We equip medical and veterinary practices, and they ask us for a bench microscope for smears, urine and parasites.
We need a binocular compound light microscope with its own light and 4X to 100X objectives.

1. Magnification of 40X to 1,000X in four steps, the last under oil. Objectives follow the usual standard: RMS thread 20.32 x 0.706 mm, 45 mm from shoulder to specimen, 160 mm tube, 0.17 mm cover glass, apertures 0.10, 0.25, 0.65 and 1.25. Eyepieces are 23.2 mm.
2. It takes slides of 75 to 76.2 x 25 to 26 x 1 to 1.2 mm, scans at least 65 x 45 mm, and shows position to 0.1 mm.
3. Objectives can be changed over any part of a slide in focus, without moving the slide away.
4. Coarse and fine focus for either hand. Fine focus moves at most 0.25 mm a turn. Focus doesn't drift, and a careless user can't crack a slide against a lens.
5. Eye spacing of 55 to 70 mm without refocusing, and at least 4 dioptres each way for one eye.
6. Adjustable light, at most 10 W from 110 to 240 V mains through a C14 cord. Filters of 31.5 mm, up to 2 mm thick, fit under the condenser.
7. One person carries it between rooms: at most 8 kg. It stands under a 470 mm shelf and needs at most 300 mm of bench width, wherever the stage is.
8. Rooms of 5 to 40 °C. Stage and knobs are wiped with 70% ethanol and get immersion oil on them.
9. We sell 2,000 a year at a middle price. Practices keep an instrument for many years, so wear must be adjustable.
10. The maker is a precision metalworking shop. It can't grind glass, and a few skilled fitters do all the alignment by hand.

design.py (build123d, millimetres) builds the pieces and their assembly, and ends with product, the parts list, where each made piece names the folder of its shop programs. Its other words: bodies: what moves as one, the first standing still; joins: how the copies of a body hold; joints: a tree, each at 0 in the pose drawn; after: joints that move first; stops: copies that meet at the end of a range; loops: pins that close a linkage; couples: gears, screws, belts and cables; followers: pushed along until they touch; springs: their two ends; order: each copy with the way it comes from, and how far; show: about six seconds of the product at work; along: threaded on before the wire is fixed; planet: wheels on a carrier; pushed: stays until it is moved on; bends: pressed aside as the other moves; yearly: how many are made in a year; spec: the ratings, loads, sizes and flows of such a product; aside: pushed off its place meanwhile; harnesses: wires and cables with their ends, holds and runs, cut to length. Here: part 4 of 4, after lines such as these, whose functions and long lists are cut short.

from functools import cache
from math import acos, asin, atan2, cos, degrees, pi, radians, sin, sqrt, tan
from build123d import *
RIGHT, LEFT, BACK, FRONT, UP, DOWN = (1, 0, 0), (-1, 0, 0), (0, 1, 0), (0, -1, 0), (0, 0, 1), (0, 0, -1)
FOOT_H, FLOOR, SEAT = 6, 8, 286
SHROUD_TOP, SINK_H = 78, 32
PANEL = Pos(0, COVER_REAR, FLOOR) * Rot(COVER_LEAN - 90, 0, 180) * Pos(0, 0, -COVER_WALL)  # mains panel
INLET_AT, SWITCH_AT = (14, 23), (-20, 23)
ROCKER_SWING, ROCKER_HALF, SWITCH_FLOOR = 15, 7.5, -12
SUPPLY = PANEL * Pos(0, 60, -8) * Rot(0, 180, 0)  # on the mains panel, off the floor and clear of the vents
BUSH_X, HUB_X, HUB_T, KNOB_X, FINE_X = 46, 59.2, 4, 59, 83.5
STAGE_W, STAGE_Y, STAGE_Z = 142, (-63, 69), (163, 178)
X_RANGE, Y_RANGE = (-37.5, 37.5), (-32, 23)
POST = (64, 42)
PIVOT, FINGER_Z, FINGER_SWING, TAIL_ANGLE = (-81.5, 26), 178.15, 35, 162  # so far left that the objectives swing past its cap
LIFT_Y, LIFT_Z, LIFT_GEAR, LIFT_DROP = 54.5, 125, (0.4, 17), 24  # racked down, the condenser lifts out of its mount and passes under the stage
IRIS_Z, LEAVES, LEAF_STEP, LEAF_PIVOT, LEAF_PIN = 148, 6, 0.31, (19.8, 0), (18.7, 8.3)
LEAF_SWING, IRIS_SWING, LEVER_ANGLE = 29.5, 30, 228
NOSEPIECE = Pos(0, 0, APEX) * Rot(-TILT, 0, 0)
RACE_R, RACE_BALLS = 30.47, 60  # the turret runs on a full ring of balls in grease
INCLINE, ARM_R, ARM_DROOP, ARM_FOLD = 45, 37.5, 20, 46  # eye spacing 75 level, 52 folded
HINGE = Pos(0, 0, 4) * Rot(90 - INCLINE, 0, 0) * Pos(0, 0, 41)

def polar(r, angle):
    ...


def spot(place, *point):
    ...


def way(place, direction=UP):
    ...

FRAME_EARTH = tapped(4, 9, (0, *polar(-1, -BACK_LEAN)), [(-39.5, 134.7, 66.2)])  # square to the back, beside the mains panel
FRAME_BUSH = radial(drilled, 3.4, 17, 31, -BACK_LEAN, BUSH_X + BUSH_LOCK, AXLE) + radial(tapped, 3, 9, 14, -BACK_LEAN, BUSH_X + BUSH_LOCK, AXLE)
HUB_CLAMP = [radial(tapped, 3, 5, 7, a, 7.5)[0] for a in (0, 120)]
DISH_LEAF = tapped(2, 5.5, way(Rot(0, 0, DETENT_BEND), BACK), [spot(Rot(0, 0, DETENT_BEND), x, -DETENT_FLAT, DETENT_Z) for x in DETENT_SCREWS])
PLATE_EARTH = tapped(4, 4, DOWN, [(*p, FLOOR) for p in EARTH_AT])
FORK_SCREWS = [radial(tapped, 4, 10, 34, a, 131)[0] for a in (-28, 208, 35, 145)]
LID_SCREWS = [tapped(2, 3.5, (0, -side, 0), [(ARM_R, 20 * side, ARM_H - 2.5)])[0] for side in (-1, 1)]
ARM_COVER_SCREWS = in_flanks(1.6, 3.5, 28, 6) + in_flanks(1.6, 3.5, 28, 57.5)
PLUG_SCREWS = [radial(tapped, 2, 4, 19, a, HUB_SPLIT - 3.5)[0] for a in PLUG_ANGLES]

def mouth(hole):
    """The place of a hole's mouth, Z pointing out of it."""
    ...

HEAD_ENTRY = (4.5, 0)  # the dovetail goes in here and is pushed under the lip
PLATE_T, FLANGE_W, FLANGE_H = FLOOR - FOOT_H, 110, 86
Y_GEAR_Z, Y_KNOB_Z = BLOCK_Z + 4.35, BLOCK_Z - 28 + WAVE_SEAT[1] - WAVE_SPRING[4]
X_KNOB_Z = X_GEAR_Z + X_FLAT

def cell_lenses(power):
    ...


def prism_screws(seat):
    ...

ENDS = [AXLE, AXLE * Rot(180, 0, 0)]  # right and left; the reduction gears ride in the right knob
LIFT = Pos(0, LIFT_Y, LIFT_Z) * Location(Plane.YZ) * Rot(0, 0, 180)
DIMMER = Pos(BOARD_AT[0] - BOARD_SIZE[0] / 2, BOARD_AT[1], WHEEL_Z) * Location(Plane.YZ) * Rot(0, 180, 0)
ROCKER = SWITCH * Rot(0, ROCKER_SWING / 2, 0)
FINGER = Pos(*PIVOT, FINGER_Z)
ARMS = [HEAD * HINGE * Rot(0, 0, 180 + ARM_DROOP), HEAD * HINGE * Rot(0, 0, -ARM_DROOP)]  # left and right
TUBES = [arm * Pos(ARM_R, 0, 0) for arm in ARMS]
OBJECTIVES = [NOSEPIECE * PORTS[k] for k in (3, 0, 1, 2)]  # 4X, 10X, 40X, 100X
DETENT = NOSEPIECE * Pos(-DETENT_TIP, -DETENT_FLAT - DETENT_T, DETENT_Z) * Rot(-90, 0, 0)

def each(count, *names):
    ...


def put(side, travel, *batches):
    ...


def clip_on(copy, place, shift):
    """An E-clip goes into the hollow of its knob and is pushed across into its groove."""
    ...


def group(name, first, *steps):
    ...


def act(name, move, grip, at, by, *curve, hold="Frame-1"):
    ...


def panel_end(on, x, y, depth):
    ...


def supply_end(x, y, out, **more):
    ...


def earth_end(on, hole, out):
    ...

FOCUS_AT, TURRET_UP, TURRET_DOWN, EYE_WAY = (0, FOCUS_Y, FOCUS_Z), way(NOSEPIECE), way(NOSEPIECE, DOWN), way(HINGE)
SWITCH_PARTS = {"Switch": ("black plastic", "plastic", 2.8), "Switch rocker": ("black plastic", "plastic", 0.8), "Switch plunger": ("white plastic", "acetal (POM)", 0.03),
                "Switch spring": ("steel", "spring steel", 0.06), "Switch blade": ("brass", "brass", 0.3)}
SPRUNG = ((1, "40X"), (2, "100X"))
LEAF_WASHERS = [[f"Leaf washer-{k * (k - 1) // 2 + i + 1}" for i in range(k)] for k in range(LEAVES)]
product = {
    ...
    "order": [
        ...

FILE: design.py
        group("stage", "Stage bracket-1",
              *put(UP, 20, "Focus stop nut-1", "Focus stop screw-1"), *put(BACK, 12, each(2, "Dowel")),
              group("carrier", "Condenser carrier-1", *put(BACK, 15, "Lift rack-1", each(1, "Lift rack screw", "Lift stop screw")), *put(UP, 45, "Condenser mount-1"),
                    *[put(way(mouth(hole)), 15, f"Mount screw-{k + 1}")[0] for k, hole in enumerate(FORK_SCREWS)], *put(DOWN, 25, "Filter ring-1", "Filter washer-1", "Filter screw-1")),
              *put(UP, 60, "@carrier", "Lift gib-1"), *put(RIGHT, 80, "Lift pinion-1"), *put(LEFT, 25, each(3, "Lift gib screw"), "Lift washer-1", "Small knob-2"), clip_on("Knob clip-2", LIFT, 5),
              group("condenser", "Condenser body-1", *put(UP, 20, each(LEAVES, "Leaf pivot")),
                    *[step for k in range(1, LEAVES + 1) for step in (group(f"leaf {k}", f"Iris leaf-{k}", *put(UP, 8, f"Leaf pin-{k}")), *put(UP, 20, *LEAF_WASHERS[k - 1], f"@leaf {k}"))],
                    group("condenser nose", "Condenser nose-1", *put(DOWN, 20, "Condenser lens-1"), *put(UP, 20, "Condenser top lens-1")),
                    *put(UP, 20, "Iris ring-1", "Iris washer-1", "@condenser nose")),
              *put(UP, 45, "@condenser"), *put(FRONT, 25, "Clamp screw-2"),
              group("bed", "Stage base-1", *put(DOWN, 25, "Vernier-1", each(2, "Vernier screw")), *put(FRONT, 145, "Stage plate-1")),
              *put(UP, 30, "@bed"), {**put(UP, 30, each(4, "Stage screw"))[0], "aside": {"Stage plate-1": [0, Y_RANGE[0] + 2, 0]}},
              *put(FRONT, 145, "Y gib-1"), *put(LEFT, 30, each(3, "Y gib screw")),
              group("carriage", "X carriage-1", *put(DOWN, 12, "X rack-1", each(2, "X rack screw"))),
              *put(RIGHT, 145, "@carriage"), *put(BACK, 14, "X plunger-1"),
              *put(DOWN, 14, ["X stop screw-1", "Y stop screw-1"]), *put(RIGHT, 50, "Y rack-1"), *put(DOWN, 14, each(2, "Y rack screw")),
              group("drive", "Knob block-1", *put(DOWN, 15, "Knob post-1"), *put(UP, 90, "Y pinion-1", "X pinion-1")),
              *put(DOWN, 45, "@drive", each(2, "Block screw"), "Y washer-1", "Y knob-1"), clip_on("Y clip-1", Pos(), 6.4), *put(DOWN, 25, "Small knob-1"), clip_on("Knob clip-1", Pos(), 5),
              group("holder", "Slide holder-1", *put(UP, 10, "Finger arm-1"), group("finger", "Finger-1", *put(UP, 15, "Finger pin-1")),
                    *put(DOWN, 20, "@finger"), *put(UP, 20, "Finger spring-1", "Finger cap-1")),
              *put(UP, 20, "@holder", each(2, "Holder screw"))),
        *put(FRONT, 190, "@stage"),
        group("slide", "Focus slide-1", *put(FRONT, 15, "Focus rack-1"), *put(BACK, 20, each(2, "Focus rack screw"))),
        *put(BACK, 50, "@slide", each(2, "Bracket screw"), each(2, "Focus gib"), each(4, "Gib screw")),
        group("spindle", "Pinion shaft-1",
              group("planet", "Knob hub-1", *put(LEFT, 15, "Planet gear-1"), *put(RIGHT, 30, "Planet wheel-1", "Planet pin-1")),
              *put(RIGHT, 40, "Focus bush-1", "@planet"), *put(LEFT, 135, "Ring gear-1", "Tension plate-1", "Tension washer-1", "Tension ring-1")),
        *put(RIGHT, 130, "@spindle"), *put(way(mouth(FRAME_BUSH[0])), 30, "Bush screw-1"),
        group("collar", "Focus bush-2", *put(RIGHT, 30, "Tension ring-2")),
        *put(LEFT, 40, "@collar", "Clamp hub-1"), *[put(way(ENDS[1] * mouth(hole)), 8, f"Hub set screw-{k + 1}")[0] for k, hole in enumerate(HUB_CLAMP)], *put(RIGHT, 190, "Fine shaft-1"),
        *[group(f"fine knob {k}", f"Fine knob-{k}", *put(side, 10, f"Knob insert-{k}")) for k, side in ((1, LEFT), (2, RIGHT))],
        *put(RIGHT, 45, *each(2, "Step gear"), "Fine pinion-1", "Coarse knob-1", each(3, "Knob screw"), "@fine knob 1"),
        *put(LEFT, 40, "Drag spring-1", "Coarse knob-2", each(6, "Knob screw")[3:], "@fine knob 2"),
        group("collector", "Collector cell-1", *put(UP, 20, "Diffuser-1", "Collector lens-1", "Collector ring-1")),
        *put(UP, 20, "Lamp shroud-1", "@collector"), *put(DOWN, 90, each(2, "Collector screw")),
        group("chassis", "Bottom plate-1", *put((0, -0.6, 0.8), 25, "Plate stiffener-1"), *put(DOWN, 15, each(3, "Standoff") + each(2, "Earth nut")), *put(way(PANEL), 12, ["Standoff-4", "Standoff-5"]),
              *put(way(PANEL, DOWN), 10, each(4, "Plate nut"), "Power supply-1", each(2, "Supply screw")),
              *put(UP, 10, each(2, "Foot nut")), *put(DOWN, 20, ["Foot-3", "Foot-4"], each(2, "Rear foot screw")),
              group("dimmer", "Dimmer board-1", *put(UP, 15, ["Potentiometer-1", "Potentiometer shaft-1"])),
              *put(UP, 50, "Heat sink-1", "LED-1", each(2, "Star screw"), "@dimmer", each(3, "Board screw"), each(2, "Earth lock washer"), each(2, "Earth screw")),
              *put(DOWN, 15, each(2, "Sink screw")), *put(way(PANEL), 30, "Mains inlet-1", each(1, *SWITCH_PARTS))),
        *put(DOWN, 100, "@chassis", each(4, "Plate screw")), *put(way(mouth(FRAME_EARTH[0])), 12, "Earth lock washer-3", "Frame earth screw-1"),
        *put(LEFT, 30, "Brightness wheel-1"), {"put": ["Rear cover-1"], "path": [[0, 2, 6], [0, 17, 0], [0, 0, 44], [0, 60, 0]]}, *put(way(PANEL), 15, each(4, "Cover screw")), *put(FRONT, 10, "Nameplate-1"),
        *put(DOWN, 20, each(2, "Foot"), each(2, "Front foot screw")),
        group("nosepiece", "Turret-1",  # on the bench: the balls are laid in the open turret
              group("dish", "Nosepiece dish-1", *put(TURRET_UP, 12, ["Dowel-3", "Dowel-4"]), group("detent", "Detent leaf-1", *put(way(DETENT, DOWN), 6, "Detent ball-1")),
                    *put(way(NOSEPIECE * mouth(DISH_LEAF[0])), 15, "@detent", each(2, "Detent screw"))),
              *put(TURRET_UP, 30, *[each(RACE_BALLS, "Race ball")[k::2] for k in (0, 1)], "@dish"), *put(TURRET_DOWN, 20, "Turret washer-1", "Turret stud-1")),
        *put(TURRET_DOWN, 15, "@nosepiece"), *put(TURRET_UP, 30, each(2, "Dish screw")),
        group("objective 1", "Nose 4X-1", *put(way(OBJECTIVES[0]), 35, "Doublet 4X-1", "Objective mount-1")),
        group("objective 2", "Nose 10X-1", *put(way(OBJECTIVES[1]), 35, "Doublet 10X-1", "Rear doublet 10X-1", "Objective mount-2")),
        *[group(f"objective {k + 2}", f"Lens cell {power}-1", *put(way(OBJECTIVES[k + 1]), 15, *each(1, *cell_lenses(power)), f"Lens sleeve-{k}"),
                *put(way(OBJECTIVES[k + 1], DOWN), 40, f"Nose sprung-{k}"), *put(way(OBJECTIVES[k + 1]), 25, f"Tip spring-{k}", f"Objective mount-{k + 2}")) for k, power in SPRUNG],
        *[put(way(place, DOWN), 10, f"@objective {k + 1}")[0] for k, place in enumerate(OBJECTIVES)],
        group("head", "Head housing-1",
              group("dovetail", "Head dovetail-1", *put(DOWN, 15, "Tube lens-1"), *put(UP, 15, "Head floor-1", "Inclining prism-1")),
              group("relay", "Relay tube-1", *put(way(HINGE, DOWN), 8, "Relay lens-1")),
              *put(DOWN, 35, "@dovetail", each(4, "Head screw")),
              *put(EYE_WAY, 80, "Hinge stop pin-1", "Left arm-1", "Hinge washer-1", "@relay", "Splitter prism-1", "Hinge plug-1", "Hinge stop pin-2"),
              *[put(way(ARMS[0] * mouth(hole)), 8, f"Plug screw-{k + 1}")[0] for k, hole in enumerate(PLUG_SCREWS)],
              *put(EYE_WAY, 80, "Right arm-1", "Hinge washer-2", "Hinge stud-1", "Rhomboid prism-1", each(2, "Arm lid"), "Scale disc-1", "Eyepiece tube-1", "Diopter tube-1", "Diopter ring-1"),
              *[step for i, arm in enumerate(ARMS) for step in (
                  *[put(way(arm * mouth(hole)), 12, f"{kind} screw-{2 * i + k + 1}")[0] for kind, holes in (("Lid", LID_SCREWS), ("Prism", prism_screws(0))) for k, hole in enumerate(holes)],
                  *put(way(arm, RIGHT), 40, f"Arm cover-{i + 1}"), *[put(way(arm * mouth(hole)), 6, f"Arm cover screw-{4 * i + k + 1}")[0] for k, hole in enumerate(ARM_COVER_SCREWS)])],
              *put(way(TUBES[0], RIGHT), 10, "Diopter pin screw-1", "Diopter stop screw-1")),
        {"put": ["@head"], "path": [[*HEAD_ENTRY, 0], [0, 0, 25]]},
        *put(RIGHT, 30, "Clamp screw-1"),
        *[group(f"eyepiece {k}", f"Eyepiece barrel-{k}", *put(EYE_WAY, 30, f"Field lens-{k}", f"Eye lens-{k}", f"Eyepiece cap-{k}")) for k in (1, 2)],
        *put(EYE_WAY, 25, "@eyepiece 1", "@eyepiece 2"),
    ],
    "harnesses": [
        {"name": "Mains", "after": "Switch-1",
         "ends": {"live": panel_end("Mains inlet-1", INLET_AT[0] + 9, INLET_AT[1] - 7, 20), "neutral": panel_end("Mains inlet-1", INLET_AT[0] - 9, INLET_AT[1] - 2, 20),
                  "switch in": panel_end("Switch-1", SWITCH_AT[0] + 4, SWITCH_AT[1], 14), "switch out": panel_end("Switch-1", SWITCH_AT[0] - 4, SWITCH_AT[1], 14),
                  "supply L": supply_end(10, -14, FRONT), "supply N": supply_end(-14, -14, FRONT)},
         "runs": [["supply N", 41, "neutral"], {"via": ["supply L", 40, "switch out"], "cover": "sleeve"}, ["live", 52, "switch in"]],
         "wires": [["L", "live.1", "switch in.1", "AWG20 brown 600 V", 0.1], ["L1", "switch out.1", "supply L.1", "AWG20 brown 600 V", 0.1], ["N", "neutral.1", "supply N.1", "AWG20 blue 600 V", 0.1]]},
        {"name": "Earth", "after": "Switch-1",
         "ends": {"inlet": panel_end("Mains inlet-1", INLET_AT[0] + 9, INLET_AT[1] + 4, 20), "stud": earth_end("Earth screw-1", PLATE_EARTH[0], FRONT)},
         "runs": [["inlet", 43, "stud"]], "wires": [["PE", "inlet.1", "stud.1", "0.75 mm2 green-yellow"]]},
        {"name": "Frame earth", "after": "Frame earth screw-1",
         "ends": {"plate": earth_end("Earth screw-2", PLATE_EARTH[1], BACK), "frame": earth_end("Frame earth screw-1", FRAME_EARTH[0], way(Rot(90, 0, 0), FRAME_EARTH[0]["along"]))},
         "runs": [["plate", 65, "frame"]], "wires": [["PE", "plate.1", "frame.1", "0.75 mm2 green-yellow"]]},
        {"name": "Low voltage", "after": "Switch-1",
         "ends": {"supply": supply_end(26, -9, RIGHT, row=way(SUPPLY), pitch=2.5), "board": dict(board="Dimmer board-1", ref="J1")},
         "holds": {"rear": dict(by="tape", on="Plate stiffener-1", at=(26, 104, FLOOR + PLATE_T + 2), along=FRONT), "front": dict(by="tape", on="Bottom plate-1", at=(26, 74, FLOOR + 2), along=FRONT)},
         "runs": [{"via": ["supply", 80, (37, 140, 36), (29, 126, 17), "rear"], "cover": "sleeve"}, ["rear", 34, "front", 50, "board"]], "wires": [["+5V", "supply.1", "board.1", "AWG24 red", 0.7], ["GND", "supply.2", "board.2", "AWG24 black", 0.7]]},
        {"name": "Lamp", "after": "Switch-1",
         "ends": {"board": dict(board="Dimmer board-1", ref="J2"), "led": dict(on="LED-1", by="solder", at=(0, 8, FLOOR + SINK_H + 2.4), out=BACK, row=RIGHT, pitch=4)},
         "runs": [["board", 36, "led"]], "wires": [["+5V", "board.1", "led.2", "AWG26 red silicone", 0.7], ["SINK", "board.2", "led.1", "AWG26 black silicone", 0.7]]},
    ],
    "spec": {
        "volts": 230, "watts": 4, "grams": 7060, "size": [214, 320, 415],
        "mates": [["Objective mount-2", "RMS objective"], ["Turret-1", "RMS nosepiece"]],
        "wetted": ["Front lens 100X-1", "Lens cell 100X-1", "Stage plate-1", "Slide holder-1", "Finger-1"], "meets": ["water", "ethanol"], "range_c": [5, 40],  # immersion oil too
        "work": [dict(drive=drive, by="finger", out=out, travel=travel) for drive, out, travel in (
            ("coarse", "focus", 26.4), ("x knob", "stage x", 75), ("y knob", "stage y", 55), ("lift knob", "condenser", LIFT_DROP))],
        "acts": [
            act("key press", "power", "Switch rocker-1", spot(ROCKER, -6, 0, 3.7), ["Switch spring-1", ["Switch plunger-1", "Switch blade-1"]],
                (0, 4), (4, 3.7), (7.5, 0.7), (11, -2), (ROCKER_SWING, -2.4)),
            act("set brightness", "brightness", "Brightness wheel-1", spot(DIMMER, 13.3, 0, 28), ["wiper and grease of the potentiometer"], (-140, 5), (140, 5)),
            act("open the slide finger", "finger", "Finger-1", spot(FINGER, *polar(27, TAIL_ANGLE), 7), ["Finger spring-1"], (0, 1.4), (FINGER_SWING, 2.2)),
            {"act": "thin pick", "mate": "slide", "at": (0, 15, STAGE_Z[1] + 0.5), "hold": "Stage plate-1", "by": ["glass sliding on the stage"], "curve": [(0, 0.2), (60, 0.05)], "source": "worked"},
            act("scan left and right", "x knob", "Small knob-1", (POST[0] + 12.5, POST[1], X_KNOB_Z - 9), [["X plunger-1", "X carriage-1"], "grease"], (0, 15), (20, 12), (590, 12)),
            act("scan to and fro", "y knob", "Y knob-1", (POST[0] + 14.2, POST[1], Y_KNOB_Z - 10), [["Y washer-1", "Knob post-1"], "grease"], (0, 40), (20, 35), (360, 35)),
            act("coarse focus", "coarse", "Coarse knob-1", spot(ENDS[0], 26, 0, KNOB_X + 12), [["Tension plate-1", "Ring gear-1"], "grease"], (0, 320), (10, 295), (240, 295)),
            act("fine focus", "fine", "Fine knob-1", spot(ENDS[0], 24, 0, FINE_X + 4), [["Drag spring-1", "Fine knob-2"], "grease"], (0, 7), (20, 5.5), (360, 5.5)),
            act("knob detent", "turret", "Turret-1", spot(NOSEPIECE, 0, -35, -28), ["Detent leaf-1", ["Detent ball-1", "Turret-1"], "grease"], (0, 0), (1, 170), (4, 30), (86, 30), (89, -30), (90, 0)),
            act("set the eye spacing", "right arm", "Right arm-1", spot(ARMS[1], 57, 0, 45), ["Hinge washer-2", ["Hinge washer-2", "Right arm-1"], ["Hinge plug-1", "Right arm-1"], "grease"],
                (0, 7), (2, 6), (2 * ARM_DROOP, 6), hold="Left arm-1"),
            act("set the dioptre", "diopter", "Diopter ring-1", spot(TUBES[0], 17.7, 0, 96), ["grease"], (0, 40), (90, 40)),
            act("close the iris", "iris", "Iris ring-1", (*polar(39, LEVER_ANGLE), 150.75), [["Iris washer-1", "Iris ring-1"], "grease"], (0, 50), (2, 40), (IRIS_SWING, 40)),
        ],
    },
    "show": [
        {"light": True, "seconds": 0.5},
        {"move": {"turret": -90}, "seconds": 1},
        {"move": {"coarse": 235}, "seconds": 1.3},
        {"move": {"left arm": 14, "right arm": -28, "iris": 20}, "seconds": 1},
        {"move": {"x knob": -300, "y knob": -240}, "seconds": 1.3},
        {"move": {"coarse": 0, "finger": 30}, "seconds": 1.2},
    ],
}
